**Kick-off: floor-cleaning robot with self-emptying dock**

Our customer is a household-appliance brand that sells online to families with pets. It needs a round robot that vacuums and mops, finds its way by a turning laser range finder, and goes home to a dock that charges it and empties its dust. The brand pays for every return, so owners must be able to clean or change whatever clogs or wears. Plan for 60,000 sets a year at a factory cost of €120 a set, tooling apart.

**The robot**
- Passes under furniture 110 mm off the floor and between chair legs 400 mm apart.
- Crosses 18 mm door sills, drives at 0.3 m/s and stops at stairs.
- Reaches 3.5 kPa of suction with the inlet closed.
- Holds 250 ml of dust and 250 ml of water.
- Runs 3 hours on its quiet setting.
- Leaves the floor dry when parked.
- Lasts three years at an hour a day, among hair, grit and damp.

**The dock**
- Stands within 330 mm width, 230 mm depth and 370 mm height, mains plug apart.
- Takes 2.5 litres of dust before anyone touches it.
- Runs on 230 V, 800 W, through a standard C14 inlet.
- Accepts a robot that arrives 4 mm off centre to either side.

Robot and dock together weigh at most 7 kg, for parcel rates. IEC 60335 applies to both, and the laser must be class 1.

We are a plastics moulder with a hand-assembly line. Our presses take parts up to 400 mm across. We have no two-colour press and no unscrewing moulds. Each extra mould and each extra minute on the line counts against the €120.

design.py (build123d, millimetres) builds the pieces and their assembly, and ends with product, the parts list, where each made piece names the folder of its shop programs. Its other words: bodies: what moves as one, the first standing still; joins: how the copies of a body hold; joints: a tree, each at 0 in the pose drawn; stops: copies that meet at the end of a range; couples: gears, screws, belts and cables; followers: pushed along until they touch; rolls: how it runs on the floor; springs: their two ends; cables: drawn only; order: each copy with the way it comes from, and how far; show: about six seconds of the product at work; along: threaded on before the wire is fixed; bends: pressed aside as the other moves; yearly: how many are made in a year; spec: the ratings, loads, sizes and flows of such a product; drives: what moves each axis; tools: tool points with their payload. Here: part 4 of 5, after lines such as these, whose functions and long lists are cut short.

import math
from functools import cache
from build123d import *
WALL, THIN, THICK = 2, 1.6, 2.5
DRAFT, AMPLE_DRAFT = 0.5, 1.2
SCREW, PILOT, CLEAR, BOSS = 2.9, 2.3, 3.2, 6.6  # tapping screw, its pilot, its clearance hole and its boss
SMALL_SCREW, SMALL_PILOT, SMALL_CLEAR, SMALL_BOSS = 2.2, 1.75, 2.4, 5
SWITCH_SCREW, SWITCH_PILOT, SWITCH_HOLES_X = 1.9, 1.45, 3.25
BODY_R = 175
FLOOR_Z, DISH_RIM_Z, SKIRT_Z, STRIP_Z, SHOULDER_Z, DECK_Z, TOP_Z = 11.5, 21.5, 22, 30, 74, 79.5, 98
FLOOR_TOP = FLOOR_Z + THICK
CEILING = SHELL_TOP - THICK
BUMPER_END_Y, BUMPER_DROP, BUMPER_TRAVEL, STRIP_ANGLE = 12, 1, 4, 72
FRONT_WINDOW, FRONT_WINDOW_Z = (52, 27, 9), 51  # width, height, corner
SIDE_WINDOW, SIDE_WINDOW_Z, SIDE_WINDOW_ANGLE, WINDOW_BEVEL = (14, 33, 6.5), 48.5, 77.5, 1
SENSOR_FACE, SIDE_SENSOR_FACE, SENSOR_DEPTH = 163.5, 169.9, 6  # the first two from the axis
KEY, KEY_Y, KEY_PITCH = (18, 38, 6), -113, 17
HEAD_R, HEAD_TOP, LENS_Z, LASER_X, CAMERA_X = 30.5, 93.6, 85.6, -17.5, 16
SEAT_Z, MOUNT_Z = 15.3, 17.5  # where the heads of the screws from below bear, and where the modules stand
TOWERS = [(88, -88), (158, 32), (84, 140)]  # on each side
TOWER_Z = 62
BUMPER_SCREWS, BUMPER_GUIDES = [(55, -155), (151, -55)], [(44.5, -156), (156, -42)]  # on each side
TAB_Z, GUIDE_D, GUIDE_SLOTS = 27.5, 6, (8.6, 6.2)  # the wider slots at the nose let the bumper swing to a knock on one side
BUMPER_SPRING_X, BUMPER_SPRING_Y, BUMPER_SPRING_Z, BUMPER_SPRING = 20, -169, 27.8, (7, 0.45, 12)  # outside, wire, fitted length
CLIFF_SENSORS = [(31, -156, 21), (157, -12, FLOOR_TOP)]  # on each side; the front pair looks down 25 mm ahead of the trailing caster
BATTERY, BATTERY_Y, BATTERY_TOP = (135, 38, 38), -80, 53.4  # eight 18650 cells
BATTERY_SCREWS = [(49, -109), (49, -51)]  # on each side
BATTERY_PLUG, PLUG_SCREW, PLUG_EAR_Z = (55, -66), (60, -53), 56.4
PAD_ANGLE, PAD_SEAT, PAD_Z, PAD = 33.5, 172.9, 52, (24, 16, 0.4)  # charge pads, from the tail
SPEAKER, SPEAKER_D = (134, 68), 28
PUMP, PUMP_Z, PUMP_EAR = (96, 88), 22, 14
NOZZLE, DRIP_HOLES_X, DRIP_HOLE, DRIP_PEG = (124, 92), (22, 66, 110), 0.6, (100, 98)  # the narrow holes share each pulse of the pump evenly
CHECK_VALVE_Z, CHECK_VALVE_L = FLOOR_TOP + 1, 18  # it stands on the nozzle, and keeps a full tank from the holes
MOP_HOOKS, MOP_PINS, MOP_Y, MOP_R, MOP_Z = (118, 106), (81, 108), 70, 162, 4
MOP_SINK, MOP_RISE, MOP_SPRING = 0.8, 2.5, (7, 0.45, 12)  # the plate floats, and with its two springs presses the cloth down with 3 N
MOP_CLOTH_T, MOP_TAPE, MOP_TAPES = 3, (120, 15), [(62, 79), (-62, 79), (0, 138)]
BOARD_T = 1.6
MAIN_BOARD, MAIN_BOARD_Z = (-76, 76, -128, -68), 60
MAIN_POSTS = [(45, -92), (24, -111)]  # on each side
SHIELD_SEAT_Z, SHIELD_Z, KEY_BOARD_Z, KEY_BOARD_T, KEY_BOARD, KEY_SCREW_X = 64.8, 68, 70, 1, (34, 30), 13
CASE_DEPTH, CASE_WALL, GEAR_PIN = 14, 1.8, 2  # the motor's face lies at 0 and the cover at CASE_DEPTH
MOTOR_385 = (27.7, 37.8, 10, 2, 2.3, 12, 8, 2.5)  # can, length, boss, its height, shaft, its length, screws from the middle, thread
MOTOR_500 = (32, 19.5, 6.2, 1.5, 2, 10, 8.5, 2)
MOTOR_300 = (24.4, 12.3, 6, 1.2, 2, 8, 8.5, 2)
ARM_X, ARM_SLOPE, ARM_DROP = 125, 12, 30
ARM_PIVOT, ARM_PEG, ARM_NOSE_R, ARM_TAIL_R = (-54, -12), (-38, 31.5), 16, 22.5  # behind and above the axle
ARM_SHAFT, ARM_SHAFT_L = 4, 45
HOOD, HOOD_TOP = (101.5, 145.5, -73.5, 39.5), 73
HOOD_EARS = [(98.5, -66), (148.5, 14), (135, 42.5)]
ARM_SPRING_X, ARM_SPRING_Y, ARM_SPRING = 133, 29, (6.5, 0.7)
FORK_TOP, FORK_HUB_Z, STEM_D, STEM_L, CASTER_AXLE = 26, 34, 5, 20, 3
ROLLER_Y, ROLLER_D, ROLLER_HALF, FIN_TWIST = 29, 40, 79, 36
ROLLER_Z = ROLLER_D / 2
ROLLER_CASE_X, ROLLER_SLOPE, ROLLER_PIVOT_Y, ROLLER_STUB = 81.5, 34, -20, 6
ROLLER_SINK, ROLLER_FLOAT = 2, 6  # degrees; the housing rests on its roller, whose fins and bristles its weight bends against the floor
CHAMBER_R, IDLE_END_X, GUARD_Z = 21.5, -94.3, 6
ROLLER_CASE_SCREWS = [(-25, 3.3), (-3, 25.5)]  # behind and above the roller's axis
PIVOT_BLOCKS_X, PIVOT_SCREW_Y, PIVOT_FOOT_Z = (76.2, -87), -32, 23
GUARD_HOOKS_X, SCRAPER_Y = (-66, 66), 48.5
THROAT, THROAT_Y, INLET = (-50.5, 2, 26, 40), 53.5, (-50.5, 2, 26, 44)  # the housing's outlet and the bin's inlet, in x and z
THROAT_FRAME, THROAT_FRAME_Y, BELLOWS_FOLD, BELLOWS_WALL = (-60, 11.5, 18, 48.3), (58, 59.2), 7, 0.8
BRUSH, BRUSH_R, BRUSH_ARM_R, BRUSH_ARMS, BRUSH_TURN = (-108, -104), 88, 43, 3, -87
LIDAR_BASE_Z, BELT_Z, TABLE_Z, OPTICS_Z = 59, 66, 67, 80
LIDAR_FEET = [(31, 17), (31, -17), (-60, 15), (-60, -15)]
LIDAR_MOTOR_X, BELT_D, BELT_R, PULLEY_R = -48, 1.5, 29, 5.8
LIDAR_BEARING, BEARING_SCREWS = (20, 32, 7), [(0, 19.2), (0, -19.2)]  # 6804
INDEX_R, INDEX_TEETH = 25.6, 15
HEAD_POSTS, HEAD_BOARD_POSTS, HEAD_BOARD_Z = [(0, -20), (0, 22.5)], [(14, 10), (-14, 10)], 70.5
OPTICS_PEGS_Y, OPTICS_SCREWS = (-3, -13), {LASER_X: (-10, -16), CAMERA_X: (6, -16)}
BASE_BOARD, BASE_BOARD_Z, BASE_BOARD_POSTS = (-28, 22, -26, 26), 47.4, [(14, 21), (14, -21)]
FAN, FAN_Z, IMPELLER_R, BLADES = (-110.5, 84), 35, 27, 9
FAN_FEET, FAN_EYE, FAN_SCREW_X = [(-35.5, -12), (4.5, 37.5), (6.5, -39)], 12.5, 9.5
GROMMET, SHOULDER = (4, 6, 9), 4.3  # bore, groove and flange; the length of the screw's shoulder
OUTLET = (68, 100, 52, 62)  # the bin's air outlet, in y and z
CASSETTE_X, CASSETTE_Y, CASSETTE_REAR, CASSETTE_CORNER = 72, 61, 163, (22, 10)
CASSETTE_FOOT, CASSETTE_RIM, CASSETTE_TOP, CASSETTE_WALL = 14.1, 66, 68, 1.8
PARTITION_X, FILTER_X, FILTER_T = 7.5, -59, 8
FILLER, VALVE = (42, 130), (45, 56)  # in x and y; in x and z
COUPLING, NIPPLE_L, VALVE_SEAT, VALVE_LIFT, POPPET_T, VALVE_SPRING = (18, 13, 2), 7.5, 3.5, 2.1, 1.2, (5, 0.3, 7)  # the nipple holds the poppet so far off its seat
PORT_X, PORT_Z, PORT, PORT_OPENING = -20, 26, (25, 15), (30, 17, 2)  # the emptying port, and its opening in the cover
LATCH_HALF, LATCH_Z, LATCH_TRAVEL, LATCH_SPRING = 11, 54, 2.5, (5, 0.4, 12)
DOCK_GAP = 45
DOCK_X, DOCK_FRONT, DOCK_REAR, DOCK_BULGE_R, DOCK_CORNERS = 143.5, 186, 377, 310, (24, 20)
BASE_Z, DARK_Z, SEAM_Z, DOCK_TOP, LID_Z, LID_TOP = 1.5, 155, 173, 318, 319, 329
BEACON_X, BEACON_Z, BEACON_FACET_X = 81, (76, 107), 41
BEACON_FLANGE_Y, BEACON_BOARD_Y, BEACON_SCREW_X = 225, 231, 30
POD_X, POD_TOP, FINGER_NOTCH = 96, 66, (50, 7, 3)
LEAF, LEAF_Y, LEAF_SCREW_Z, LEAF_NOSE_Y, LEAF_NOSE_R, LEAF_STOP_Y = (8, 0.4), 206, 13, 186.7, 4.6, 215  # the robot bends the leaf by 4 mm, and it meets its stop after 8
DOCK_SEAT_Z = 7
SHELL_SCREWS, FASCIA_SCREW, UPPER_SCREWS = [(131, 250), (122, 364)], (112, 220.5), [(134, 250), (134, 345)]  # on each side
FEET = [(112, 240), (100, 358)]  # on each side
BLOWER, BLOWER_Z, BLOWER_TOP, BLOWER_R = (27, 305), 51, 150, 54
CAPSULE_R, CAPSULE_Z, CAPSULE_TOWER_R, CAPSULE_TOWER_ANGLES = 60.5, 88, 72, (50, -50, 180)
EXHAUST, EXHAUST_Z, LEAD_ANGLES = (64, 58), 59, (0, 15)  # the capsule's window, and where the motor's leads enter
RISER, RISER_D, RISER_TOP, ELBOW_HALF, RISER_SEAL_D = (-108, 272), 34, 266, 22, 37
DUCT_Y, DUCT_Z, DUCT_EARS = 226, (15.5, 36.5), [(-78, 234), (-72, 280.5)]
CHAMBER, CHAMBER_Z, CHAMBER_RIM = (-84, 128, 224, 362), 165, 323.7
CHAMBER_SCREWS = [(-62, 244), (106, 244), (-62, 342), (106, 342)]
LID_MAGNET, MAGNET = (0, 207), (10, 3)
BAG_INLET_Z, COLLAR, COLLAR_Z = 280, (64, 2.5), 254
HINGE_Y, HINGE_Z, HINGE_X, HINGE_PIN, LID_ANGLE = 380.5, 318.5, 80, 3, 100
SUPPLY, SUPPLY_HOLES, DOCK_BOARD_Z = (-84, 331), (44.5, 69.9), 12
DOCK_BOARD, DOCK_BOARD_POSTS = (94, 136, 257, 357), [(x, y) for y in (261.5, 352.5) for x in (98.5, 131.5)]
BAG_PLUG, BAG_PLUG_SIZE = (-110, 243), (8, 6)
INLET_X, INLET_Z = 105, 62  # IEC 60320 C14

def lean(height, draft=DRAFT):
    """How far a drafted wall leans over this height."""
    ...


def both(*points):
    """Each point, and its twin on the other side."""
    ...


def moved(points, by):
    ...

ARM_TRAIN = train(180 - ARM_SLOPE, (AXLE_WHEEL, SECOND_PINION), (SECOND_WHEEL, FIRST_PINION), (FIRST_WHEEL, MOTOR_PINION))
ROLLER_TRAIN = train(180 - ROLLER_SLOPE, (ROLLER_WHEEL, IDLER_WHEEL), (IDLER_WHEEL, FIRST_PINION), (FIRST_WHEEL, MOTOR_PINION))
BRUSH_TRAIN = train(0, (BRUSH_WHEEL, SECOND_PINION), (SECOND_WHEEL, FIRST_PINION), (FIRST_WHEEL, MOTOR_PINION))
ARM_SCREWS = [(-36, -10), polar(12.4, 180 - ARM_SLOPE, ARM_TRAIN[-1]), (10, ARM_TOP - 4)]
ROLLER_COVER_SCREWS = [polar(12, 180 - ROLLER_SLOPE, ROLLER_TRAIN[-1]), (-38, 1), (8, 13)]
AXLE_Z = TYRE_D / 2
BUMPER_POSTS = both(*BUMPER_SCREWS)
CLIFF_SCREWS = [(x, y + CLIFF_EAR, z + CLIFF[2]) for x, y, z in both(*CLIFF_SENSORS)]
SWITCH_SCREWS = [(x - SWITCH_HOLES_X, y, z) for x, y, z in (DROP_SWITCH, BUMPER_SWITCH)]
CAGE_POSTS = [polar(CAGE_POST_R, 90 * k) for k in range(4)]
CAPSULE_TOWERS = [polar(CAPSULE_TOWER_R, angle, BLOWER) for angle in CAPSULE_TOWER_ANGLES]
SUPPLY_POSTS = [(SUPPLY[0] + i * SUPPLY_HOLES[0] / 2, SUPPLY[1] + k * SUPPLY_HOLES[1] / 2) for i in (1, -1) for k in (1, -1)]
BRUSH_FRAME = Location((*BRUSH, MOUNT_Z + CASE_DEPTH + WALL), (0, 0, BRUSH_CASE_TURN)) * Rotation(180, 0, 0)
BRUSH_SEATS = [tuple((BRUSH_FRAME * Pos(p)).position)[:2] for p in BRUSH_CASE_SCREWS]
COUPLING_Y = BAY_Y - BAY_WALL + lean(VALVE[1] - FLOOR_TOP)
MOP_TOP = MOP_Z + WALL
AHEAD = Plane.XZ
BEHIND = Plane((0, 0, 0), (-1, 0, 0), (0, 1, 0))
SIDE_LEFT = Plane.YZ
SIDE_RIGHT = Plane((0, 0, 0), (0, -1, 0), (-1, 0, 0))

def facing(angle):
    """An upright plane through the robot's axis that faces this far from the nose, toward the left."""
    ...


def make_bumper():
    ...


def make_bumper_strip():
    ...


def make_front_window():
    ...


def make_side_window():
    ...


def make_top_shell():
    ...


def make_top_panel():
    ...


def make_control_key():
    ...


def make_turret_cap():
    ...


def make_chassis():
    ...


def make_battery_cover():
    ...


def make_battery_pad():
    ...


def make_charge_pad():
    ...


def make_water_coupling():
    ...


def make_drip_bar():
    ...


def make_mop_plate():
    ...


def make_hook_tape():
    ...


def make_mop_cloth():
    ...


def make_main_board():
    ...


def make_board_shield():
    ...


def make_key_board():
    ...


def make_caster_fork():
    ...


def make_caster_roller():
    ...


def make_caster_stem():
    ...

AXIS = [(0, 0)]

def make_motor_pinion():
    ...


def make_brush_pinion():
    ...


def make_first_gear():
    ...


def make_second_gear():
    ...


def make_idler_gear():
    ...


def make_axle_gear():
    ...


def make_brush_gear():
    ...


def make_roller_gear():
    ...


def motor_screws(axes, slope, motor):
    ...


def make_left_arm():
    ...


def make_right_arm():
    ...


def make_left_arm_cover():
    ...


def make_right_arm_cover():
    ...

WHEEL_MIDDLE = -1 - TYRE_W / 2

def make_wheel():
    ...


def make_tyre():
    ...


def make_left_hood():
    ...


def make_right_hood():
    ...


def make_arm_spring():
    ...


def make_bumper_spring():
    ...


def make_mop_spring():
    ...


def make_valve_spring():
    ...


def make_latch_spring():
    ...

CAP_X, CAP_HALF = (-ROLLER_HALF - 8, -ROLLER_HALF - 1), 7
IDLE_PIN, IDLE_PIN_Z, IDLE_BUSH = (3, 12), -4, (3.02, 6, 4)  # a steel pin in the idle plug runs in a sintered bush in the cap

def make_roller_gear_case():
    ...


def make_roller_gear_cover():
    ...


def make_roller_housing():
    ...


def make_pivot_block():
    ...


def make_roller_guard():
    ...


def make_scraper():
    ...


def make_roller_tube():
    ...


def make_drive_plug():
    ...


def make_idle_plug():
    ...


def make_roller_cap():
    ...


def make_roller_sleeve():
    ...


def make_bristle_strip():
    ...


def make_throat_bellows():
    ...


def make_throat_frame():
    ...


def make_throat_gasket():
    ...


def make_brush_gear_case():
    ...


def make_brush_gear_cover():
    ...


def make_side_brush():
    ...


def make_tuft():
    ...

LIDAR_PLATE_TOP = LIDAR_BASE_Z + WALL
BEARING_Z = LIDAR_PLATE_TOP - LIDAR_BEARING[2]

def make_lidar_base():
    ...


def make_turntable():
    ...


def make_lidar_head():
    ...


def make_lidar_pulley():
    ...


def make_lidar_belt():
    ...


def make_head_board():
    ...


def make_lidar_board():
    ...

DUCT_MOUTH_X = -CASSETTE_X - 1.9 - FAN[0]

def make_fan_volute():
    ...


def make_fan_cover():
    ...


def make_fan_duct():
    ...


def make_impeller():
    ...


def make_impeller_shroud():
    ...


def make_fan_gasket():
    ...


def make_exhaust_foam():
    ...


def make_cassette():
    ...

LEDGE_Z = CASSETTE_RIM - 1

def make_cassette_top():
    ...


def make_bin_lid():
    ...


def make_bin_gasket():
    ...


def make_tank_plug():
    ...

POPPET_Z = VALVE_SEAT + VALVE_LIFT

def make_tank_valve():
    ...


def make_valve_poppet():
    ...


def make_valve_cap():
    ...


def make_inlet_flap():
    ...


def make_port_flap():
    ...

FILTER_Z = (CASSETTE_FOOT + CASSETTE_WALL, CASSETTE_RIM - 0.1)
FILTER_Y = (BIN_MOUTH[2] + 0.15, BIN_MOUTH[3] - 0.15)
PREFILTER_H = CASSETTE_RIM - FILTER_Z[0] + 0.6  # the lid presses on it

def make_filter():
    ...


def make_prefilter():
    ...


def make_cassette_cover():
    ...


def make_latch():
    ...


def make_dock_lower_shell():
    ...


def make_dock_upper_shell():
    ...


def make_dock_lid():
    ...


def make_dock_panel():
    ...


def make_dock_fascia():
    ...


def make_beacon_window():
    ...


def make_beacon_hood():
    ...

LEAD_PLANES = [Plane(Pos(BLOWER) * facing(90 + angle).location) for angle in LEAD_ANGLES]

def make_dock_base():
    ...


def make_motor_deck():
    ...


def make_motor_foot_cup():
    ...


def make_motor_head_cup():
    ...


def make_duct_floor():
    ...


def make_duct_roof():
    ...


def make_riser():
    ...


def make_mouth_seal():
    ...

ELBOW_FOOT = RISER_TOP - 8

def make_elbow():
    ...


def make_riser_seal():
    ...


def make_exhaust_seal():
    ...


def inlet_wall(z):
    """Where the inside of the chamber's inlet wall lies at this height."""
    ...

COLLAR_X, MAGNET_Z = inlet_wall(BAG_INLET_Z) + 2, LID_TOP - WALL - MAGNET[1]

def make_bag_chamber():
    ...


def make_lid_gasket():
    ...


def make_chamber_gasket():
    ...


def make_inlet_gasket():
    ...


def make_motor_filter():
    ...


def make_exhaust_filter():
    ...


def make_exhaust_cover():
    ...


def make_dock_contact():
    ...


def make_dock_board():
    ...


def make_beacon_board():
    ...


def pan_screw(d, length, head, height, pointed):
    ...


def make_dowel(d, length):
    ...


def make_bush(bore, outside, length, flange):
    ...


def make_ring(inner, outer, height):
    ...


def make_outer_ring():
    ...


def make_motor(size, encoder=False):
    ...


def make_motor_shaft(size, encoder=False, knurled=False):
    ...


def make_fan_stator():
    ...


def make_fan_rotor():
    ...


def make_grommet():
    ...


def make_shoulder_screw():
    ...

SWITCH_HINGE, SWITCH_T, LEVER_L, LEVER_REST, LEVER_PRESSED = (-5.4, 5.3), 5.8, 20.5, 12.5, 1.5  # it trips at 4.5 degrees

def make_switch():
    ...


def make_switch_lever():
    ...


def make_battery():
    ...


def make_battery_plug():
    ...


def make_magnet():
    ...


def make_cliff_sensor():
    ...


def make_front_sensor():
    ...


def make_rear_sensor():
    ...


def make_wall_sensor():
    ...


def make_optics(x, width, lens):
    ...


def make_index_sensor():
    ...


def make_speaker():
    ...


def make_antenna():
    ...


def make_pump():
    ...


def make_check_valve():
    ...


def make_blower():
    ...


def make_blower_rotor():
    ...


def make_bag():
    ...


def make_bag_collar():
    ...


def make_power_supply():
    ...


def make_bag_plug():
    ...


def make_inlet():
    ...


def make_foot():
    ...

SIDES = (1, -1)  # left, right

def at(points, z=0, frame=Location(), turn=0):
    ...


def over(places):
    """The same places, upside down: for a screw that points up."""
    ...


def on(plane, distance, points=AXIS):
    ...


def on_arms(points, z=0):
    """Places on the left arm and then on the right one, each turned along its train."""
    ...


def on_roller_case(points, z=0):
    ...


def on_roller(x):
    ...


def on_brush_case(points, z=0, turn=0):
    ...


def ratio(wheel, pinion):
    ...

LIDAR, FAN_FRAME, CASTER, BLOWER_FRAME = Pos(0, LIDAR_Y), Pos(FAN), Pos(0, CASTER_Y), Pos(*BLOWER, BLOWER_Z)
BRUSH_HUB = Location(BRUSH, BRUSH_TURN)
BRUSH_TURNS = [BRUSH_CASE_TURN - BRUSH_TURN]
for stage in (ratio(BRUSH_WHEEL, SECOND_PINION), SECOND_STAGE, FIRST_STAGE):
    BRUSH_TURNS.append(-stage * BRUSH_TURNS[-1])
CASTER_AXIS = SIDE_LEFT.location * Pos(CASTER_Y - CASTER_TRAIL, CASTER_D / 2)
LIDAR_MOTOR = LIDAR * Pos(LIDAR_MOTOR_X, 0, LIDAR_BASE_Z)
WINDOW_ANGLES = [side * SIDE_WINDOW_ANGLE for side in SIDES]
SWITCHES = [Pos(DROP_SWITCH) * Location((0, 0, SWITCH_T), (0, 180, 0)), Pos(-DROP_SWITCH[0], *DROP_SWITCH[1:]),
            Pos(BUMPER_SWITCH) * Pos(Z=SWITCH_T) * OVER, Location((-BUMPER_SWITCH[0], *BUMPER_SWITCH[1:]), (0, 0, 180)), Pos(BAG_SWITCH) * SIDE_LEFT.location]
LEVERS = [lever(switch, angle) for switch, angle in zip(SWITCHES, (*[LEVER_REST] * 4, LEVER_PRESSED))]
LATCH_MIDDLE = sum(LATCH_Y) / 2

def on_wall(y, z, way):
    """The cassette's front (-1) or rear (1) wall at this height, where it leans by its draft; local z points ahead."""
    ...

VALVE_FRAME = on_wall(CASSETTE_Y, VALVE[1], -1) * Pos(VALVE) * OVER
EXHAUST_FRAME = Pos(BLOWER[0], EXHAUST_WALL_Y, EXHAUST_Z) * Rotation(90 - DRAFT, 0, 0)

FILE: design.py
EXHAUST_OUTSIDE = Pos(BLOWER[0], DOCK_REAR - lean(DOCK_TOP - EXHAUST_Z), EXHAUST_Z) * Rotation(-DRAFT, 0, 0) * BEHIND.location
ROLLER_CAP_FRAME = on(SIDE_RIGHT, -CAP_X[1], [(-ROLLER_Y, ROLLER_Z)])[0]

FASTENERS = {  # use: piece, places
    "shell": ("Screw", over(at(both(*TOWERS), TOWER_Z - 2.4))),
    "battery": ("Screw", over(at(both(*BATTERY_SCREWS), SEAT_Z))),
    "hoods": ("Screw", over(at(both(*HOOD_EARS), SEAT_Z))),
    "left wheel": ("Screw", over(on_arms(AXIS, WHEEL_MIDDLE - WALL)[:1])),
    "right wheel": ("Screw", over(on_arms(AXIS, WHEEL_MIDDLE - WALL)[1:])),
    "side gearbox": ("Long screw", over(at(BRUSH_SEATS, SEAT_Z))),
    "pivot blocks": ("Screw", at([(x, PIVOT_SCREW_Y) for x in PIVOT_BLOCKS_X], PIVOT_FOOT_Z + 2.5)),
    "bumper": ("Screw", over(at(BUMPER_POSTS, TAB_Z))),
    "lidar": ("Screw", at(LIDAR_FEET, LIDAR_PLATE_TOP, LIDAR)),
    "fan": ("Shoulder screw", at(FAN_FEET, FAN_Z - 1.5 + SHOULDER, FAN_FRAME)),
    "duct": ("Screw", at(DUCT_EARS, DUCT_Z[0] + WALL)),
    "dock boards": ("Screw", at(SUPPLY_POSTS + DOCK_BOARD_POSTS, DOCK_BOARD_Z + BOARD_T)),
    "lower shell": ("Screw", over(at(both(*SHELL_SCREWS), DOCK_SEAT_Z - 2.2))),
    "fascia": ("Screw", over(at(both(FASCIA_SCREW), DOCK_SEAT_Z - 2.2))),
    "deck": ("Screw", at(CAPSULE_TOWERS, CAPSULE_Z + 2.2)),
    "upper shell": ("Screw", at(both(*UPPER_SCREWS), SEAM_Z - 1.5)),
    "chamber": ("Screw", at(CHAMBER_SCREWS, CHAMBER_Z + WALL)),
    "strip": ("Flange screw", at(both(*BUMPER_GUIDES), STRIP_Z + 0.15)),
    "lidar bearing": ("Flange screw", at(BEARING_SCREWS, LIDAR_PLATE_TOP, LIDAR)),
    "switches": ("Switch screw", [Pos(x, y, z + SWITCH_T) for x, y, z in both(*SWITCH_SCREWS)]),
    "battery plug": ("Small screw", at([PLUG_SCREW], PLUG_EAR_Z + THIN)),
    "cliff sensors": ("Small screw", [Pos(p) for p in CLIFF_SCREWS]),
    "pump": ("Small screw", at(moved(both((PUMP_EAR, 0)), PUMP), PUMP_Z + THIN)),
    "left cover": ("Small screw", on_arms(ARM_SCREWS, CASE_DEPTH + WALL)[:3]),
    "right cover": ("Small screw", on_arms(ARM_SCREWS, CASE_DEPTH + WALL)[3:]),
    "roller case": ("Small screw", on_roller_case(ROLLER_CASE_SCREWS, WALL)),
    "roller cover": ("Small screw", on_roller_case(ROLLER_COVER_SCREWS, CASE_DEPTH + WALL)),
    "side brush": ("Small screw", over(at([BRUSH], 5.2))),
    "lidar head": ("Small screw", at(HEAD_POSTS, HEAD_TOP - 2.4, LIDAR)),
    "lidar board": ("Small screw", over(at(BASE_BOARD_POSTS, BASE_BOARD_Z, LIDAR))),
    "contacts": ("Small screw", on(BEHIND, LEAF_Y + LEAF[1], both((POD_X, LEAF_SCREW_Z)))),
    "beacon": ("Small screw", on(BEHIND, BEACON_BOARD_Y + BOARD_T, both((BEACON_SCREW_X, sum(BEACON_Z) / 2)))),
    "key board": ("Small screw", at(both((KEY_SCREW_X, KEY_Y)), KEY_BOARD_Z + KEY_BOARD_T)),
    "head board": ("Small screw", at(HEAD_BOARD_POSTS, HEAD_BOARD_Z + KEY_BOARD_T, LIDAR)),
    "front sensor": ("Small screw", on(BEHIND, BOARD_T - SENSOR_FACE, both((19, FRONT_WINDOW_Z)))),
    "optics": ("Small screw", at(OPTICS_SCREWS.values(), OPTICS_Z + 1.5, LIDAR)),
    "main board": ("Slim screw", at(both(*MAIN_POSTS), SHIELD_SEAT_Z)),
    "turret": ("Slim screw", over(at(CAGE_POSTS, CEILING, LIDAR))),
    "left motor": ("Motor screw", on_arms(motor_screws(ARM_TRAIN, 180 - ARM_SLOPE, MOTOR_385), WALL)[:2]),
    "right motor": ("Motor screw", on_arms(motor_screws(ARM_TRAIN, 180 - ARM_SLOPE, MOTOR_385), WALL)[2:]),
    "roller motor": ("Motor screw", on_roller_case(motor_screws(ROLLER_TRAIN, 180 - ROLLER_SLOPE, MOTOR_385), WALL)),
    "fan motor": ("Motor screw", at(both((FAN_SCREW_X, 0)), FAN_Z + THIN, FAN_FRAME)),
    "brush motor": ("Small motor screw", on_brush_case(motor_screws(BRUSH_TRAIN, 0, MOTOR_500), WALL)),
    "lidar motor": ("Small motor screw", at(motor_screws(AXIS, 0, MOTOR_300), WALL, LIDAR_MOTOR))}


def copies(piece, *places):
    return [place * piece for group in places for place in group]


def fasteners(name, piece):
    return copies(piece, *(places for kind, places in FASTENERS.values() if kind == name))


def screws(*uses):
    """The names of the screws for these uses."""
    names, counts = {}, {}
    for use, (kind, places) in FASTENERS.items():
        first = counts.get(kind, 0)
        counts[kind] = first + len(places)
        names[use] = [f"{kind}-{first + k + 1}" for k in range(len(places))]
    return [name for use in uses for name in names[use]]


if __name__ == "__main__":
    assembly = Compound(children=[
        make_chassis(),  # Chassis
        make_top_shell(),  # Top shell
        make_top_panel(),  # Top panel
        make_control_key(),  # Control key
        LIDAR * make_turret_cap(),  # Turret cap
        make_bumper(),  # Bumper
        make_bumper_strip(),  # Bumper strip
        make_front_window(),  # Front window
        *copies(make_side_window(), [Rotation(0, 0, angle) for angle in WINDOW_ANGLES]),  # Side window
        on(AHEAD, SENSOR_FACE, [(0, FRONT_WINDOW_Z)])[0] * make_front_sensor(),  # Front sensor
        *copies(make_wall_sensor(), *(on(facing(angle), SIDE_SENSOR_FACE, [(0, SIDE_WINDOW_Z)]) for angle in WINDOW_ANGLES)),  # Wall sensor
        *copies(make_bumper_spring(), on(AHEAD, -BUMPER_SPRING_Y - BUMPER_SPRING[2], both((BUMPER_SPRING_X, BUMPER_SPRING_Z)))),  # Bumper spring
        *copies(make_switch(), SWITCHES),  # Switch
        *copies(make_switch_lever(), LEVERS),  # Switch lever
        *copies(make_cliff_sensor(), [Pos(p) for p in both(*CLIFF_SENSORS)]),  # Cliff sensor
        make_rear_sensor(),  # Rear sensor
        Pos(0, BATTERY_Y, BATTERY_TOP - BATTERY[2] / 2) * make_battery(),  # Battery
        Pos(*BATTERY_PLUG, BATTERY_TOP) * make_battery_plug(),  # Battery plug
        Pos(0, BATTERY_Y, FLOOR_TOP) * make_battery_pad(),  # Battery pad
        make_battery_cover(),  # Battery cover
        *copies(make_charge_pad(), *(on(facing(side * (180 - PAD_ANGLE)), PAD_SEAT, [(0, PAD_Z)]) for side in SIDES)),  # Charge pad
        Pos(Z=MAIN_BOARD_Z) * make_main_board(),  # Main board
        make_board_shield(),  # Board shield
        Pos(0, KEY_Y, KEY_BOARD_Z) * make_key_board(),  # Key board
        Pos(*SPEAKER, FLOOR_TOP + 1) * make_speaker(),  # Speaker
        make_antenna(),  # Antenna
        Pos(*PUMP, PUMP_Z) * make_pump(),  # Pump
        Pos(*NOZZLE, CHECK_VALVE_Z) * make_check_valve(),  # Check valve
        Pos(VALVE[0], COUPLING_Y, VALVE[1]) * Rotation(-90 - DRAFT, 0, 0) * make_water_coupling(),  # Water coupling
        make_drip_bar(),  # Drip bar
        make_mop_plate(),  # Mop plate
        *copies(make_mop_spring(), at(both(MOP_PINS), MOP_TOP)),  # Mop spring
        *copies(make_hook_tape(), at(MOP_TAPES)),  # Hook tape
        make_mop_cloth(),  # Mop cloth
        CASTER * make_caster_fork(),  # Caster fork
        CASTER * Pos(Z=FORK_TOP - WALL) * make_caster_stem(),  # Caster stem
        CASTER_AXIS * make_caster_roller(),  # Caster roller
        CASTER_AXIS * Pos(Z=-16) * make_dowel(CASTER_AXLE, 32),  # Caster axle
        make_left_hood(),  # Left hood
        make_right_hood(),  # Right hood
        Pos(ARM_X, 0, AXLE_Z) * SIDE_LEFT.location * make_left_arm(),  # Left arm
        Pos(-ARM_X, 0, AXLE_Z) * SIDE_RIGHT.location * make_right_arm(),  # Right arm
        Pos(ARM_X, 0, AXLE_Z) * SIDE_LEFT.location * make_left_arm_cover(),  # Left arm cover
        Pos(-ARM_X, 0, AXLE_Z) * SIDE_RIGHT.location * make_right_arm_cover(),  # Right arm cover
        *copies(make_dowel(ARM_SHAFT, ARM_SHAFT_L), on_arms([ARM_PIVOT], HOOD[0] - 0.5 - ARM_X)),  # Arm shaft
        *copies(make_arm_spring(), on(BEHIND, ARM_PEG[0] + 1.8, both((-ARM_SPRING_X, AXLE_Z + ARM_PEG[1])))),  # Arm spring
        *copies(make_motor(MOTOR_385, True), on_arms(ARM_TRAIN[3:])),  # Wheel motor
        *copies(make_motor_shaft(MOTOR_385, True), on_arms(ARM_TRAIN[3:])),  # Wheel motor shaft
        *copies(make_motor_pinion(), on_arms(ARM_TRAIN[3:]), on_roller_case(ROLLER_TRAIN[3:])),  # Motor pinion
        *copies(make_first_gear(), on_arms(ARM_TRAIN[2:3]), on_roller_case(ROLLER_TRAIN[2:3]), on_brush_case(BRUSH_TRAIN[2:3], 0, BRUSH_TURNS[2])),  # First gear
        *copies(make_second_gear(), on_arms(ARM_TRAIN[1:2]), on_brush_case(BRUSH_TRAIN[1:2], 0, BRUSH_TURNS[1])),  # Second gear
        *copies(make_dowel(GEAR_PIN, CASE_DEPTH), on_arms(ARM_TRAIN[1:3], 1), on_roller_case(ROLLER_TRAIN[1:3], 1), on_brush_case(BRUSH_TRAIN[1:3], 1)),  # Gear pin
        *copies(make_axle_gear(), on_arms(AXIS)),  # Axle gear
        *copies(make_bush(8, 12, 8, 16), over(on_arms(AXIS))),  # Axle bush
        *copies(make_wheel(), on_arms(AXIS)),  # Wheel
        *copies(make_tyre(), on_arms(AXIS)),  # Tyre
        make_roller_housing(),  # Roller housing
        SIDE_LEFT.location * Pos(ROLLER_Y, ROLLER_Z, ROLLER_CASE_X) * make_roller_gear_case(),  # Roller gear case
        SIDE_LEFT.location * Pos(ROLLER_Y, ROLLER_Z, ROLLER_CASE_X) * make_roller_gear_cover(),  # Roller gear cover
        *copies(make_pivot_block(), [Pos(X=x) for x in PIVOT_BLOCKS_X]),  # Pivot block
        *copies(make_motor(MOTOR_385), on_roller_case(ROLLER_TRAIN[3:])),  # Roller motor
        *copies(make_motor_shaft(MOTOR_385), on_roller_case(ROLLER_TRAIN[3:])),  # Roller motor shaft
        *copies(make_idler_gear(), on_roller_case(ROLLER_TRAIN[1:2])),  # Idler gear
        *copies(make_roller_gear(), on_roller_case(AXIS)),  # Roller gear
        *copies(make_roller_tube(), on_roller(0)),  # Roller tube
        *copies(make_roller_sleeve(), on_roller(0)),  # Roller sleeve
        *copies(make_bristle_strip(), [on_roller(0)[0] * Rotation(0, 0, turn) for turn in (0, 180)]),  # Bristle strip
        *copies(make_drive_plug(), on_roller(ROLLER_HALF - WALL)),  # Drive plug
        *copies(make_idle_plug(), over(on_roller(WALL - ROLLER_HALF))),  # Idle plug
        *copies(make_dowel(*IDLE_PIN), over(on_roller(WALL - ROLLER_HALF - IDLE_PIN_Z))),  # Idle pin
        ROLLER_CAP_FRAME * make_roller_cap(),  # Roller cap
        ROLLER_CAP_FRAME * make_ring(*IDLE_BUSH),  # Idle bush
        make_roller_guard(),  # Roller guard
        *copies(make_scraper(), on(BEHIND, SCRAPER_Y - 0.75, [(0, GUARD_Z / 2)])),  # Scraper
        make_throat_bellows(),  # Throat bellows
        make_throat_frame(),  # Throat frame
        *copies(make_throat_gasket(), on(AHEAD, -THROAT_FRAME_Y[1] - 3)),  # Throat gasket
        BRUSH_FRAME * make_brush_gear_case(),  # Brush gear case
        BRUSH_FRAME * make_brush_gear_cover(),  # Brush gear cover
        *copies(make_motor(MOTOR_500), on_brush_case(BRUSH_TRAIN[3:])),  # Brush motor
        *copies(make_motor_shaft(MOTOR_500), on_brush_case(BRUSH_TRAIN[3:], 0, BRUSH_TURNS[3])),  # Brush motor shaft
        *copies(make_brush_pinion(), on_brush_case(BRUSH_TRAIN[3:], 0, BRUSH_TURNS[3])),  # Brush pinion
        *copies(make_brush_gear(), on_brush_case(AXIS, 0, BRUSH_TURNS[0])),  # Brush gear
        *copies(make_bush(6, 10, 6, 14), on_brush_case(AXIS, CASE_DEPTH + 4)),  # Brush bush
        BRUSH_HUB * make_side_brush(),  # Side brush
        *copies(make_tuft(), [BRUSH_HUB * Rotation(0, 0, 360 * k / BRUSH_ARMS) for k in range(BRUSH_ARMS)]),  # Tuft
        LIDAR * make_lidar_base(),  # Lidar base
        LIDAR * Pos(Z=BEARING_Z) * make_outer_ring(),  # Bearing outer ring
        LIDAR * Pos(Z=BEARING_Z) * make_ring(LIDAR_BEARING[0], 23.8, LIDAR_BEARING[2]),  # Bearing inner ring
        LIDAR * make_turntable(),  # Turntable
        LIDAR * make_lidar_head(),  # Lidar head
        LIDAR * make_optics(LASER_X, 9, 6),  # Laser
        LIDAR * make_optics(CAMERA_X, 14, 8),  # Camera
        LIDAR * Pos(Z=HEAD_BOARD_Z) * make_head_board(),  # Head board
        LIDAR * Pos(Z=BASE_BOARD_Z) * make_lidar_board(),  # Lidar board
        *copies(make_ring(12, 22, 1.5), at(AXIS, BASE_BOARD_Z + BOARD_T, LIDAR), at(AXIS, BEARING_Z - 1.5, LIDAR)),  # Coil
        LIDAR * Pos(X=-INDEX_R) * make_index_sensor(),  # Index sensor
        LIDAR_MOTOR * make_motor(MOTOR_300),  # Lidar motor
        LIDAR_MOTOR * make_motor_shaft(MOTOR_300, knurled=True),  # Lidar motor shaft
        LIDAR * Pos(LIDAR_MOTOR_X, 0, BELT_Z) * make_lidar_pulley(),  # Lidar pulley
        LIDAR * Pos(Z=BELT_Z) * make_lidar_belt(),  # Lidar belt
        FAN_FRAME * make_fan_volute(),  # Fan volute
        FAN_FRAME * make_fan_cover(),  # Fan cover
        FAN_FRAME * make_fan_duct(),  # Fan duct
        FAN_FRAME * Pos(Z=FAN_Z) * make_fan_stator(),  # Fan stator
        FAN_FRAME * Pos(Z=FAN_Z) * make_fan_rotor(),  # Fan rotor
        FAN_FRAME * make_impeller(),  # Impeller
        FAN_FRAME * make_impeller_shroud(),  # Impeller shroud
        *copies(make_grommet(), at(FAN_FEET, FAN_Z + 1.5, FAN_FRAME), *(on(plane, CAPSULE_R + 2.1, [(0, CAPSULE_Z)]) for plane in LEAD_PLANES)),  # Grommet
        *copies(make_fan_gasket(), on(SIDE_LEFT, FAN[0] + DUCT_MOUTH_X, [(sum(OUTLET[:2]) / 2, sum(OUTLET[2:]) / 2)])),  # Fan gasket
        Pos(Z=DISH_RIM_Z) * make_exhaust_foam(),  # Exhaust foam
        make_cassette(),  # Cassette
        make_cassette_top(),  # Cassette top
        make_cassette_cover(),  # Cassette cover
        make_bin_lid(),  # Bin lid
        Pos(Z=LEDGE_Z) * make_bin_gasket(),  # Bin gasket
        Pos(*FILLER, CASSETTE_RIM - 0.6) * make_tank_plug(),  # Tank plug
        VALVE_FRAME * make_tank_valve(),  # Tank valve
        VALVE_FRAME * make_valve_poppet(),  # Valve poppet
        VALVE_FRAME * Pos(Z=POPPET_Z + POPPET_T) * make_valve_spring(),  # Valve spring
        VALVE_FRAME * make_valve_cap(),  # Valve cap

        on_wall(CASSETTE_Y + CASSETTE_WALL, INLET[3], -1) * make_inlet_flap(),  # Inlet flap
        on_wall(CASSETTE_REAR, PORT_Z, 1) * make_port_flap(),  # Port flap
        make_filter(),  # Filter
        *copies(make_prefilter(), on(SIDE_LEFT, FILTER_X + FILTER_T / 2, [(sum(FILTER_Y) / 2, FILTER_Z[0] + PREFILTER_H / 2)])),  # Prefilter
        make_latch(),  # Latch
        Pos(0, LATCH_MIDDLE, LATCH_Z - LATCH_SPRING[2]) * make_latch_spring(),  # Latch spring
        make_dock_base(),  # Dock base
        make_dock_lower_shell(),  # Dock lower shell
        make_dock_upper_shell(),  # Dock upper shell
        make_dock_lid(),  # Dock lid
        make_dock_panel(),  # Dock panel
        make_dock_fascia(),  # Dock fascia
        make_beacon_window(),  # Beacon window
        *copies(make_beacon_board(), on(AHEAD, -BEACON_BOARD_Y - BOARD_T, [(0, sum(BEACON_Z) / 2)])),  # Beacon board
        *copies(make_beacon_hood(), on(AHEAD, -BEACON_BOARD_Y, [(0, sum(BEACON_Z) / 2)])),  # Beacon hood
        *copies(make_dock_contact(), [Pos(X=side * POD_X) for side in SIDES]),  # Dock contact
        make_mouth_seal(),  # Mouth seal
        make_duct_floor(),  # Duct floor
        make_duct_roof(),  # Duct roof
        Pos(*RISER, DUCT_Z[1]) * make_riser(),  # Riser
        make_elbow(),  # Elbow
        Pos(*RISER, ELBOW_FOOT) * make_riser_seal(),  # Riser seal
        make_motor_deck(),  # Motor deck
        Pos(*BAG_PLUG, DARK_Z) * make_bag_plug(),  # Bag plug
        BLOWER_FRAME * make_blower(),  # Blower
        BLOWER_FRAME * make_blower_rotor(),  # Blower rotor
        BLOWER_FRAME * make_motor_foot_cup(),  # Motor foot cup
        Pos(*BLOWER, BLOWER_TOP) * make_motor_head_cup(),  # Motor head cup
        make_bag_chamber(),  # Bag chamber
        Pos(*BLOWER, CHAMBER_Z - 3) * make_chamber_gasket(),  # Chamber gasket
        Pos(*BLOWER, CHAMBER_Z + WALL) * make_motor_filter(),  # Motor filter
        Pos(Z=LID_TOP - WALL - 5) * make_lid_gasket(),  # Lid gasket
        Pos(inlet_wall(BAG_INLET_Z), RISER[1], BAG_INLET_Z) * Rotation(0, 90 - DRAFT, 0) * make_inlet_gasket(),  # Inlet gasket
        *copies(make_magnet(), at([LID_MAGNET], MAGNET_Z - MAGNET[1] - 0.2), at([LID_MAGNET], MAGNET_Z)),  # Magnet
        EXHAUST_OUTSIDE * make_exhaust_filter(),  # Exhaust filter
        EXHAUST_OUTSIDE * make_exhaust_cover(),  # Exhaust cover
        EXHAUST_FRAME * make_exhaust_seal(),  # Exhaust seal
        make_bag(),  # Bag
        make_bag_collar(),  # Bag collar
        Pos(*SUPPLY, DOCK_BOARD_Z) * make_power_supply(),  # Power supply
        Pos(Z=DOCK_BOARD_Z) * make_dock_board(),  # Dock board
        Pos(INLET_X, DOCK_REAR - lean(DOCK_TOP - INLET_Z), INLET_Z) * Rotation(-DRAFT, 0, 0) * BEHIND.location * make_inlet(),  # Mains inlet
        *copies(make_dowel(HINGE_PIN, 20), *(on(SIDE_LEFT, side * HINGE_X - 10, [(HINGE_Y, HINGE_Z)]) for side in SIDES)),  # Hinge pin
        *copies(make_foot(), at(both(*FEET), BASE_Z)),  # Foot
        *fasteners("Screw", pan_screw(SCREW, 9.5, 5.5, 2.4, True)),  # Screw
        *fasteners("Long screw", pan_screw(SCREW, 13, 5.5, 2.4, True)),  # Long screw
        *fasteners("Flange screw", pan_screw(SCREW, 9.5, 10, 2.4, True)),  # Flange screw
        *fasteners("Shoulder screw", make_shoulder_screw()),  # Shoulder screw
        *fasteners("Small screw", pan_screw(SMALL_SCREW, 6.5, 4.2, 1.8, True)),  # Small screw
        *fasteners("Slim screw", pan_screw(SMALL_SCREW, 9.5, 4.2, 1.8, True)),  # Slim screw
        *fasteners("Switch screw", pan_screw(SWITCH_SCREW, 9.5, 3.6, 1.6, True)),  # Switch screw
        *fasteners("Motor screw", pan_screw(2.5, 5, 5, 2.1, False)),  # Motor screw
        *fasteners("Small motor screw", pan_screw(2, 4, 4, 1.6, False)),  # Small motor screw
    ])


# ---------------------------------------------------------------- The product

WHITE, DARK, SMOKED, GREY, BLACK, IVORY = "#f6f6f9 plastic", "#1b1a1f plastic", "#2a2729 plastic", "#8c9096 plastic", "#232326 plastic", "#ece8da plastic"
X, Y, Z, BACK_X, BACK_Y, BACK_Z = [1, 0, 0], [0, 1, 0], [0, 0, 1], [-1, 0, 0], [0, -1, 0], [0, 0, -1]


def made(material, finish, *names, **words):
    return {name: {"folder": name.lower().replace(" ", "_"), "material": material, "finish": finish, **words} for name in names}


def bought(name, finish, material, grams, **words):
    return {"bought": name, "finish": finish, "material": material, "grams": grams, **words}


def tapped(d, pitch, depth, *points):
    return [{"male": False, "d": d, "pitch": pitch, "from": [*p, 0], "to": [*p, -depth]} for p in points]


def motor_unit(piece, name, size, grams, shaft, pitch):
    threads = tapped(size[7], pitch, 4, (0, size[6]), (0, -size[6]))
    return {piece: bought(name, "zinc steel", "steel", grams - shaft, threads=threads), f"{piece} shaft": bought(name, "steel", "steel", shaft)}


def first(*pieces):
    return [f"{piece}-1" for piece in pieces]


def numbered(piece, *numbers):
    return [f"{piece}-{k}" for k in numbers]


def joined(how, host, *guests):
    return [[guest, host, how] for guest in guests]


def put(names, way=None, travel=30, **words):
    return {"put": [names] if isinstance(names, str) else names, **({"from": way, "travel": travel} if way else {}), **words}


def group(name, *steps):
    return {"group": name, "steps": list(steps)}


def hinge(name, parent, place, axis, **words):
    return {"name": name, "type": "hinge", "on": parent, "moves": name, "at": list(place), "axis": axis, **words}


def slide(name, parent, place, axis, travel, **words):
    return {"name": name, "type": "slide", "on": parent, "moves": name, "at": list(place), "axis": axis, "range": travel, **words}


def geared(*stages):
    """Each stage: the body that follows, the one that drives it, their gears, and their copies."""
    return [{"follows": follower, "drive": driver, "ratio": -ratio(large, small), "between": [gear, mate]} for follower, driver, large, small, gear, mate in stages]


def turns(rpm):
    return 6 * rpm


FAN_MOTOR = "brushless fan motor 14.4 V 40 W 27000 rpm, with driver and knurled shaft"
BLOWER_MOTOR = "vacuum motor 230 V 800 W 30000 rpm, with thermal cut-out"
MICROSWITCH = "long lever microswitch 12.8 x 5.8, 30 V 1 A"

pieces = {
    **made("PC-ABS", WHITE, "Chassis", "Top panel", "Turret cap", "Drip bar"),
    **made("ABS", WHITE, "Top shell", "Bumper", "Bumper strip", "Battery cover", "Cassette cover", "Latch", "Lidar head"),
    **made("ABS", GREY, "Left hood", "Right hood", "Left arm", "Right arm", "Wheel", "Roller housing", "Roller guard", "Roller tube", "Brush gear cover", "Mop plate", "Water coupling", "Throat frame"),
    **made("ABS", BLACK, "Beacon hood"),
    **made("PA6", GREY, "Left arm cover", "Right arm cover", "Roller gear case", "Roller gear cover", "Brush gear case"),
    **made("PC", DARK, "Front window", "Side window", "Beacon window"),
    **made("PC", SMOKED, "Dock fascia"),
    **made("TPU", "#98a0b2 plastic", "Control key"),
    **made("PC", "clear", "Board shield", "Cassette", "Cassette top", "Bin lid", "Valve cap"),
    **made("PC-ABS", BLACK, "Lidar base", "Turntable", "Fan volute", "Fan cover", "Fan duct"),
    **made("PA6-GF30", BLACK, "Impeller", "Impeller shroud"),
    **made("PA6", BLACK, "Caster fork", "Caster roller"),
    **made("PP", WHITE, "Side brush"),
    **made("acetal (POM)", IVORY, "Motor pinion", "Brush pinion", "First gear", "Second gear", "Idler gear", "Axle gear", "Brush gear", "Roller gear", "Drive plug", "Idle plug", "Roller cap", "Pivot block", "Valve poppet"),
    **made("TPE", "black rubber", "Tyre", "Roller sleeve"),
    **made("silicone", "grey rubber", "Tank plug", "Tank valve", "Inlet flap", "Port flap"),
    **made("rubber EPDM", "black rubber", "Throat bellows", "Scraper", "Motor foot cup", "Motor head cup", "Riser seal"),
    **made("foam", "black foam", "Battery pad", "Fan gasket", "Exhaust foam", "Bin gasket", "Prefilter", "Lid gasket", "Chamber gasket", "Inlet gasket", "Mouth seal", "Motor filter",
           "Throat gasket", "Exhaust seal"),
    **made("felt", "white felt", "Mop cloth", "Exhaust filter"),
    **made("phosphor bronze", "nickel", "Charge pad"),
    **made("phosphor bronze", "nickel", "Dock contact", flexible=True),
    **made("stainless steel 304", "steel", "Arm spring", "Bumper spring", "Latch spring", "Mop spring", "Valve spring"),
    **made("cold-heading steel C10C", "zinc steel", "Caster stem"),
    **made("brass C360", "brass", "Lidar pulley"),
    **made("FR4", "green", "Main board", "Key board", "Head board", "Lidar board", "Dock board", "Beacon board"),
    **made("ABS V0", WHITE, "Dock lower shell", "Dock upper shell", "Dock lid", "Dock panel", "Exhaust cover"),
    **made("ABS V0", GREY, "Dock base", "Motor deck", "Bag chamber", "Elbow", "Duct floor", "Duct roof"),
    **made("PVC", GREY, "Riser"),
    **motor_unit("Wheel motor", "brushed DC motor RS-385, 12 V, 9500 rpm, with D-shaft and magnetic encoder", MOTOR_385, 82, 3.5, 0.45),
    **motor_unit("Roller motor", "brushed DC motor RS-385, 12 V, 9500 rpm, with D-shaft", MOTOR_385, 75, 1.5, 0.45),
    **motor_unit("Brush motor", "brushed DC motor RF-500, 12 V, 5600 rpm, with D-shaft", MOTOR_500, 45, 0.7, 0.4),
    **motor_unit("Lidar motor", "brushed DC motor RF-300, 5 V, 4200 rpm, with knurled shaft", MOTOR_300, 22, 0.4, 0.4),
    "Fan stator": bought(FAN_MOTOR, "aluminium", "steel", 42, threads=tapped(2.5, 0.45, 4.2, *both((FAN_SCREW_X, 0)))),
    "Fan rotor": bought(FAN_MOTOR, "steel", "steel", 13),
    "Blower": bought(BLOWER_MOTOR, "zinc steel", "steel", 560),
    "Blower rotor": bought(BLOWER_MOTOR, "aluminium", "steel", 290),
    "Switch": bought(MICROSWITCH, "black plastic", "PA6", 0.45),
    "Switch lever": bought(MICROSWITCH, "steel", "stainless steel 304", 0.1),
    "Battery": bought("lithium-ion battery pack 14.4 V 5200 mAh, 10 A, with protection board and thermistor", "#2b5fb0 plastic", "PVC", 400),
    "Battery plug": bought("blade connector for a battery pack, 5 poles, 7 A a blade", "black plastic", "PA6", 1.2),
    "Pump": bought("diaphragm water pump 5 V 1 W", "white plastic", "PP", 22),
    "Check valve": bought("spring-loaded check valve, opens at 5 kPa, with 4 mm socket and hose end", "white plastic", "ABS", 0.6),
    "Speaker": bought("mylar speaker 28 mm, 8 ohm, 1 W", "black plastic", "steel", 5.5),
    "Antenna": bought("self-adhesive flex antenna 2.4 GHz, 40 x 12, with 200 mm coaxial lead and U.FL plug", "black plastic", "PET", 0.8, flexible=True),
    "Cliff sensor": bought("infrared cliff sensor 3.3 V", "black plastic", "PC", 3),
    "Wall sensor": bought("infrared wall sensor 3.3 V", "black plastic", "PC", 3),
    "Front sensor": bought("infrared proximity and beacon receiver module 3.3 V", "black plastic", "FR4", 6),
    "Rear sensor": bought("twin infrared beacon receiver module 3.3 V", "black plastic", "PC", 2),
    "Laser": bought("laser diode module 785 nm class 1, 3.3 V", "#3a2c22 plastic", "brass", 5),
    "Camera": bought("CMOS line camera module with lens, 3.3 V", "#14202e plastic", "PC", 4),
    "Index sensor": bought("slotted optical sensor 5 V", "black plastic", "PC", 0.5),
    "Coil": bought("wireless power coil 22 mm, 24 uH", "copper", "copper", 2.5),
    "Lidar belt": bought("round drive belt 1.5 mm, endless, 209 long", "black rubber", "TPU", 0.45, flexible=True),
    "Axle bush": bought("flanged sintered bush 8 x 12 x 8, flange 16 x 2", "bronze", "sintered bronze", 4.5),
    "Brush bush": bought("flanged sintered bush 6 x 10 x 6, flange 14 x 2", "bronze", "sintered bronze", 3),
    "Idle bush": bought("sintered bush 3 x 6 x 4", "bronze", "sintered bronze", 0.6),
    "Hook tape": bought("self-adhesive hook tape 15 x 120", "white plastic", "PA6", 0.7, flexible=True),
    "Bag plug": bought("wire-to-wire connector, 2 poles, snap-in, 2 mm panel", "white plastic", "PA6", 0.8),
    "Grommet": bought("rubber grommet for a 6 mm hole, 6 x 4, 1.5 mm panel", "black rubber", "rubber", 0.2, flexible=True),
    "Tuft": bought("tuft of nylon bristles 50 long, with wire anchor", "#3c3a42 plastic", "PA6", 0.4, flexible=True),
    "Bristle strip": bought("strip of nylon bristles 154 long", "#55555c plastic", "PA6", 2),
    "Filter": bought("pleated filter cartridge E11, 78 x 50 x 8", "white paper", "paper", 10),
    "Bag": bought("dust bag 3 l with card collar", "white fabric", "fabric", 16),
    "Bag collar": bought("dust bag 3 l with card collar", "#3f74b5 paint", "card", 8),
    "Power supply": bought("open frame power supply 230 V to 20 V, 1.2 A, 24 W", "green", "FR4", 68),
    "Mains inlet": bought("IEC appliance inlet C14, 10 A, with fuse, snap-in, 2.5 mm panel", "black plastic", "PA6", 17),
    "Flange screw": bought("flange head tapping screw 2.9 x 9.5", "zinc steel", "steel", 1.1, threads=[{"male": True, "d": SCREW, "pitch": -1.1, "from": [0, 0, 0], "to": [0, 0, -9.5]}]),
    "Shoulder screw": bought("tapping screw 2.9 x 6.5 with a shoulder 4 x 4.3", "zinc steel", "steel", 1.2, threads=[{"male": True, "d": SCREW, "pitch": -1.1, "from": [0, 0, -SHOULDER], "to": [0, 0, -SHOULDER - 6.5]}]),
    "Caster axle": bought("pin 3 x 32, knurled at one end", "steel", "stainless steel 304", 1.8),
    "Hinge pin": bought("pin 3 x 20, knurled at one end", "steel", "stainless steel 304", 1.1),
    **{piece: {"bought": name} for piece, name in {
        "Screw": "TAPPING 2.9x9.5", "Long screw": "TAPPING 2.9x13", "Small screw": "TAPPING 2.2x6.5", "Slim screw": "TAPPING 2.2x9.5", "Switch screw": "TAPPING 1.9x9.5",
        "Motor screw": "ISO7045 M2.5x5", "Small motor screw": "ISO7045 M2x4",  # the motors' screws come with a locking patch
        "Gear pin": "ISO2338 2x14", "Idle pin": "ISO2338 3x12", "Arm shaft": "ISO2338 4x45", "Magnet": "MAGNET 10x3", "Foot": "FOOT 12x1.5",
        "Bearing outer ring": "BEARING 6804", "Bearing inner ring": "BEARING 6804"}.items()}}

bodies = {
    "chassis": first("Chassis"),
    "bumper": first("Bumper", "Bumper strip", "Front window", "Front sensor") + numbered("Side window", 1, 2) + numbered("Wall sensor", 1, 2) + screws("bumper", "front sensor"),
    "caster": first("Caster fork", "Caster axle"),
    "caster roller": first("Caster roller"),
    "roller housing": first("Roller housing", "Roller gear case", "Roller gear cover", "Roller motor", "Roller cap", "Idle bush", "Roller guard", "Scraper", "Throat bellows") + numbered("Gear pin", 5, 6)
    + screws("roller case", "roller cover", "roller motor"),
    "roller": first("Roller gear", "Roller tube", "Roller sleeve", "Drive plug", "Idle plug", "Idle pin") + numbered("Bristle strip", 1, 2),
    "roller idler": first("Idler gear"),
    "roller first gear": ["First gear-3"],
    "roller rotor": ["Roller motor shaft-1", "Motor pinion-3"],
    "side brush": first("Brush gear", "Side brush") + numbered("Tuft", 1, 2, 3) + screws("side brush"),
    "brush second gear": ["Second gear-3"],
    "brush first gear": ["First gear-4"],
    "brush rotor": first("Brush motor shaft", "Brush pinion"),
    "lidar": first("Turntable", "Bearing inner ring", "Lidar head", "Laser", "Camera", "Head board") + ["Coil-2"] + screws("lidar head", "head board", "optics"),
    "lidar rotor": first("Lidar motor shaft", "Lidar pulley"),
    "fan": first("Fan rotor", "Impeller", "Impeller shroud"),
    "cassette": first("Cassette", "Cassette top", "Cassette cover", "Bin lid", "Bin gasket", "Tank plug", "Tank valve", "Valve cap", "Valve spring", "Inlet flap", "Port flap", "Filter", "Prefilter",
                      "Latch spring"),
    "latch": first("Latch"),
    "poppet": first("Valve poppet"),
    "mop": first("Mop plate") + numbered("Mop spring", 1, 2) + numbered("Hook tape", 1, 2, 3),
    "cloth": first("Mop cloth"),
    "dock": first("Dock base", "Dock lower shell", "Dock upper shell", "Dock panel", "Dock fascia", "Beacon window", "Beacon board", "Mouth seal", "Duct floor", "Duct roof", "Riser", "Elbow", "Motor deck",
                  "Blower", "Motor foot cup", "Motor head cup", "Bag chamber", "Chamber gasket", "Inlet gasket", "Magnet", "Motor filter", "Exhaust filter", "Power supply", "Dock board", "Mains inlet")
    + first("Beacon hood", "Riser seal", "Exhaust seal", "Exhaust cover", "Bag plug") + numbered("Grommet", 4, 5) + ["Switch-5"] + numbered("Dock contact", 1, 2) + numbered("Hinge pin", 1, 2) + numbered("Foot", 1, 2, 3, 4)
    + screws("duct", "dock boards", "lower shell", "fascia", "deck", "upper shell", "chamber", "contacts", "beacon"),
    "dock lid": first("Dock lid", "Lid gasket") + ["Magnet-2"],
    "bag": first("Bag", "Bag collar"),
    "bag lever": ["Switch lever-5"],
    "dock fan": first("Blower rotor")}

joins = [
    *joined("glue", "Top shell-1", *first("Top panel", "Control key", "Rear sensor")),

    *joined("glue", "Top shell-1", *numbered("Charge pad", 1, 2)),  # their legs are also folded over inside the wall
    *joined("glue", "Bumper-1", "Front window-1", *numbered("Side window", 1, 2)),
    *joined("press", "Chassis-1", "Caster stem-1"),
    *joined("glue", "Chassis-1", *first("Speaker", "Antenna", "Water coupling", "Check valve", "Throat frame")),
    *joined("weld", "Chassis-1", "Drip bar-1"),
    *joined("snap", "Chassis-1", "Mop plate-1"),
    *joined("glue", "Mop plate-1", *numbered("Hook tape", 1, 2, 3)),
    *joined("glue", "Battery cover-1", "Battery pad-1"),
    *joined("press", "Caster fork-1", "Caster axle-1"),
    *joined("press", "Roller gear case-1", *numbered("Gear pin", 5, 6)),
    *joined("press", "Roller gear cover-1", *numbered("Gear pin", 5, 6)),
    *joined("press", "Brush gear case-1", *numbered("Gear pin", 7, 8)),
    *joined("press", "Roller motor shaft-1", "Motor pinion-3"),
    *joined("press", "Roller tube-1", *first("Drive plug", "Idle plug")),
    *joined("press", "Idle plug-1", "Idle pin-1"),
    *joined("press", "Roller cap-1", "Idle bush-1"),
    *joined("overmould", "Roller tube-1", "Roller sleeve-1"),
    *joined("glue", "Roller sleeve-1", *numbered("Bristle strip", 1, 2)),  # each strip is a row of soft bristles on a backing
    *joined("snap", "Roller housing-1", "Roller guard-1"),
    *joined("glue", "Roller housing-1", "Throat bellows-1"),  # its other end is bonded to the frame in the same way, and flexes with the float
    *joined("glue", "Throat frame-1", "Throat gasket-1"),
    *joined("glue", "Roller guard-1", "Scraper-1"),
    *joined("press", "Brush gear cover-1", "Brush bush-1", *numbered("Gear pin", 7, 8)),
    *joined("press", "Brush motor shaft-1", "Brush pinion-1"),
    *joined("press", "Side brush-1", *numbered("Tuft", 1, 2, 3)),  # each tuft is many bristles, punched in with a wire anchor
    *joined("press", "Lidar base-1", "Bearing outer ring-1"),
    *joined("glue", "Lidar base-1", "Index sensor-1"),
    *joined("glue", "Lidar board-1", "Coil-1"),
    *joined("press", "Turntable-1", "Bearing inner ring-1"),
    *joined("glue", "Turntable-1", "Coil-2"),
    *joined("press", "Lidar motor shaft-1", "Lidar pulley-1"),
    *joined("press", "Fan rotor-1", "Impeller-1"),
    *joined("weld", "Impeller-1", "Impeller shroud-1"),
    *joined("weld", "Fan cover-1", *first("Fan volute", "Fan duct")),
    *joined("glue", "Fan duct-1", "Fan gasket-1"),
    *joined("snap", "Fan volute-1", *numbered("Grommet", 1, 2, 3)),
    *joined("weld", "Cassette-1", *first("Cassette top", "Valve cap")),
    *joined("glue", "Cassette-1", "Cassette cover-1"),
    *joined("snap", "Cassette-1", "Tank valve-1"),
    *joined("snap", "Cassette-1", *first("Inlet flap", "Port flap")),  # they hang by their plugs, and the air bends them open, each one way only
    *joined("snap", "Cassette top-1", *first("Bin lid", "Tank plug")),  # these, the mop plate and the roller's guard come off by hand
    *joined("glue", "Cassette top-1", "Bin gasket-1"),
    *joined("glue", "Filter-1", "Prefilter-1"),
    *joined("glue", "Dock base-1", *numbered("Foot", 1, 2, 3, 4)),
    *joined("clamp", "Dock base-1", *numbered("Grommet", 4, 5)),
    *joined("weld", "Duct floor-1", "Duct roof-1"),
    *joined("glue", "Duct roof-1", *first("Riser", "Mouth seal")),
    *joined("weld", "Bag chamber-1", "Elbow-1"),
    *joined("snap", "Elbow-1", "Riser seal-1"),
    *joined("snap", "Motor deck-1", "Bag plug-1"),
    *joined("glue", "Beacon board-1", "Beacon hood-1"),
    *joined("glue", "Bag chamber-1", "Switch-5", *first("Chamber gasket", "Inlet gasket", "Magnet")),
    *joined("glue", "Dock fascia-1", "Beacon window-1"),
    *joined("glue", "Dock lower shell-1", "Exhaust seal-1"),
    *joined("snap", "Dock lower shell-1", *first("Mains inlet", "Exhaust cover")),  # the cover presses the exhaust filter on the wall, and comes off by hand
    *joined("glue", "Dock upper shell-1", "Dock panel-1"),
    *joined("press", "Dock upper shell-1", *numbered("Hinge pin", 1, 2)),
    *joined("glue", "Dock lid-1", "Lid gasket-1", "Magnet-2")]

ROLLER_AXES, BRUSH_AXES = [place.position for place in on_roller_case(ROLLER_TRAIN)], [place.position for place in on_brush_case(BRUSH_TRAIN)]
joints = [
    slide("bumper", "chassis", (0, -BODY_R, STRIP_Z), Y, [0, BUMPER_TRAVEL]),  # to a knock on one side it also swings, and works one switch only
    hinge("caster", "chassis", CASTER.position, Z),
    hinge("caster roller", "caster", CASTER_AXIS.position, X),
    hinge("roller housing", "chassis", (0, ROLLER_PIVOT_Y, ROLLER_Z), X, range=[-ROLLER_SINK, ROLLER_FLOAT], holds_by="load", lifted=True),
    *(hinge(name, "roller housing", place, X) for name, place in zip(("roller", "roller idler", "roller first gear", "roller rotor"), ROLLER_AXES)),
    *(hinge(name, "chassis", place, Z) for name, place in zip(("side brush", "brush second gear", "brush first gear", "brush rotor"), BRUSH_AXES)),
    hinge("lidar", "chassis", LIDAR.position, Z),
    hinge("lidar rotor", "chassis", LIDAR_MOTOR.position, Z),
    hinge("fan", "chassis", FAN_FRAME.position, Z),
    slide("cassette", "chassis", (0, CASSETTE_REAR, CASSETTE_FOOT), Y, [0, 115], comes_out=True, after={"latch": LATCH_TRAVEL, "dock": 200}),
    slide("latch", "cassette", (0, LATCH_MIDDLE, LATCH_Z), BACK_Z, [0, LATCH_TRAVEL]),
    slide("poppet", "cassette", VALVE_FRAME.position, list(VALVE_FRAME.z_axis.direction), [-VALVE_LIFT, 1]),
    slide("mop", "chassis", (0, MOP_PINS[1], MOP_TOP), Z, [-MOP_SINK, MOP_RISE], lifted=True),
    slide("cloth", "mop", (0, MOP_PINS[1], MOP_CLOTH_T), Y, [0, 30], loose=True),  # it is microfibre, and is peeled off the hook tape for washing
    slide("dock", "chassis", (0, DOCK_FRONT, 0), Y, [-DOCK_GAP, 300], loose=True),  # no guide joins them: the dock stands on the floor, and the robot drives off it
    hinge("dock lid", "dock", (0, HINGE_Y, HINGE_Z), BACK_X, range=[0, LID_ANGLE]),
    slide("bag", "dock", (COLLAR_X, RISER[1], COLLAR_Z), Z, [0, 160], comes_out=True, holds_by="hand", after={"dock lid": LID_ANGLE}),
    hinge("bag lever", "dock", LEVERS[4].position, X, range=[-1, LEVER_REST - LEVER_PRESSED]),
    hinge("dock fan", "dock", BLOWER_FRAME.position, Z)]

stops = [
    {"joint": "bumper", "at": 0, "between": first("Bumper strip", "Chassis")},
    {"joint": "bumper", "at": BUMPER_TRAVEL, "between": first("Bumper strip", "Chassis")},
    {"joint": "roller housing", "at": -ROLLER_SINK, "between": first("Roller housing", "Chassis")},
    {"joint": "roller housing", "at": ROLLER_FLOAT, "between": first("Roller housing", "Chassis")},
    {"joint": "cassette", "at": 0, "between": first("Cassette", "Chassis")},
    {"joint": "latch", "at": 0, "between": first("Latch", "Cassette cover")},
    {"joint": "latch", "at": LATCH_TRAVEL, "between": first("Latch", "Cassette cover")},
    {"joint": "poppet", "at": -VALVE_LIFT, "between": first("Valve poppet", "Tank valve")},
    {"joint": "poppet", "at": 1, "between": first("Valve poppet", "Valve cap")},
    *({"joint": "mop", "at": end, "between": first("Mop plate", "Chassis")} for end in (-MOP_SINK, MOP_RISE)),
    {"joint": "bag", "at": 0, "between": first("Bag collar", "Bag chamber")},
    {"joint": "dock lid", "at": 0, "between": first("Lid gasket", "Bag chamber")},  # the two magnets draw it onto its gasket
    {"joint": "dock lid", "at": LID_ANGLE, "between": first("Dock lid", "Dock upper shell")}]
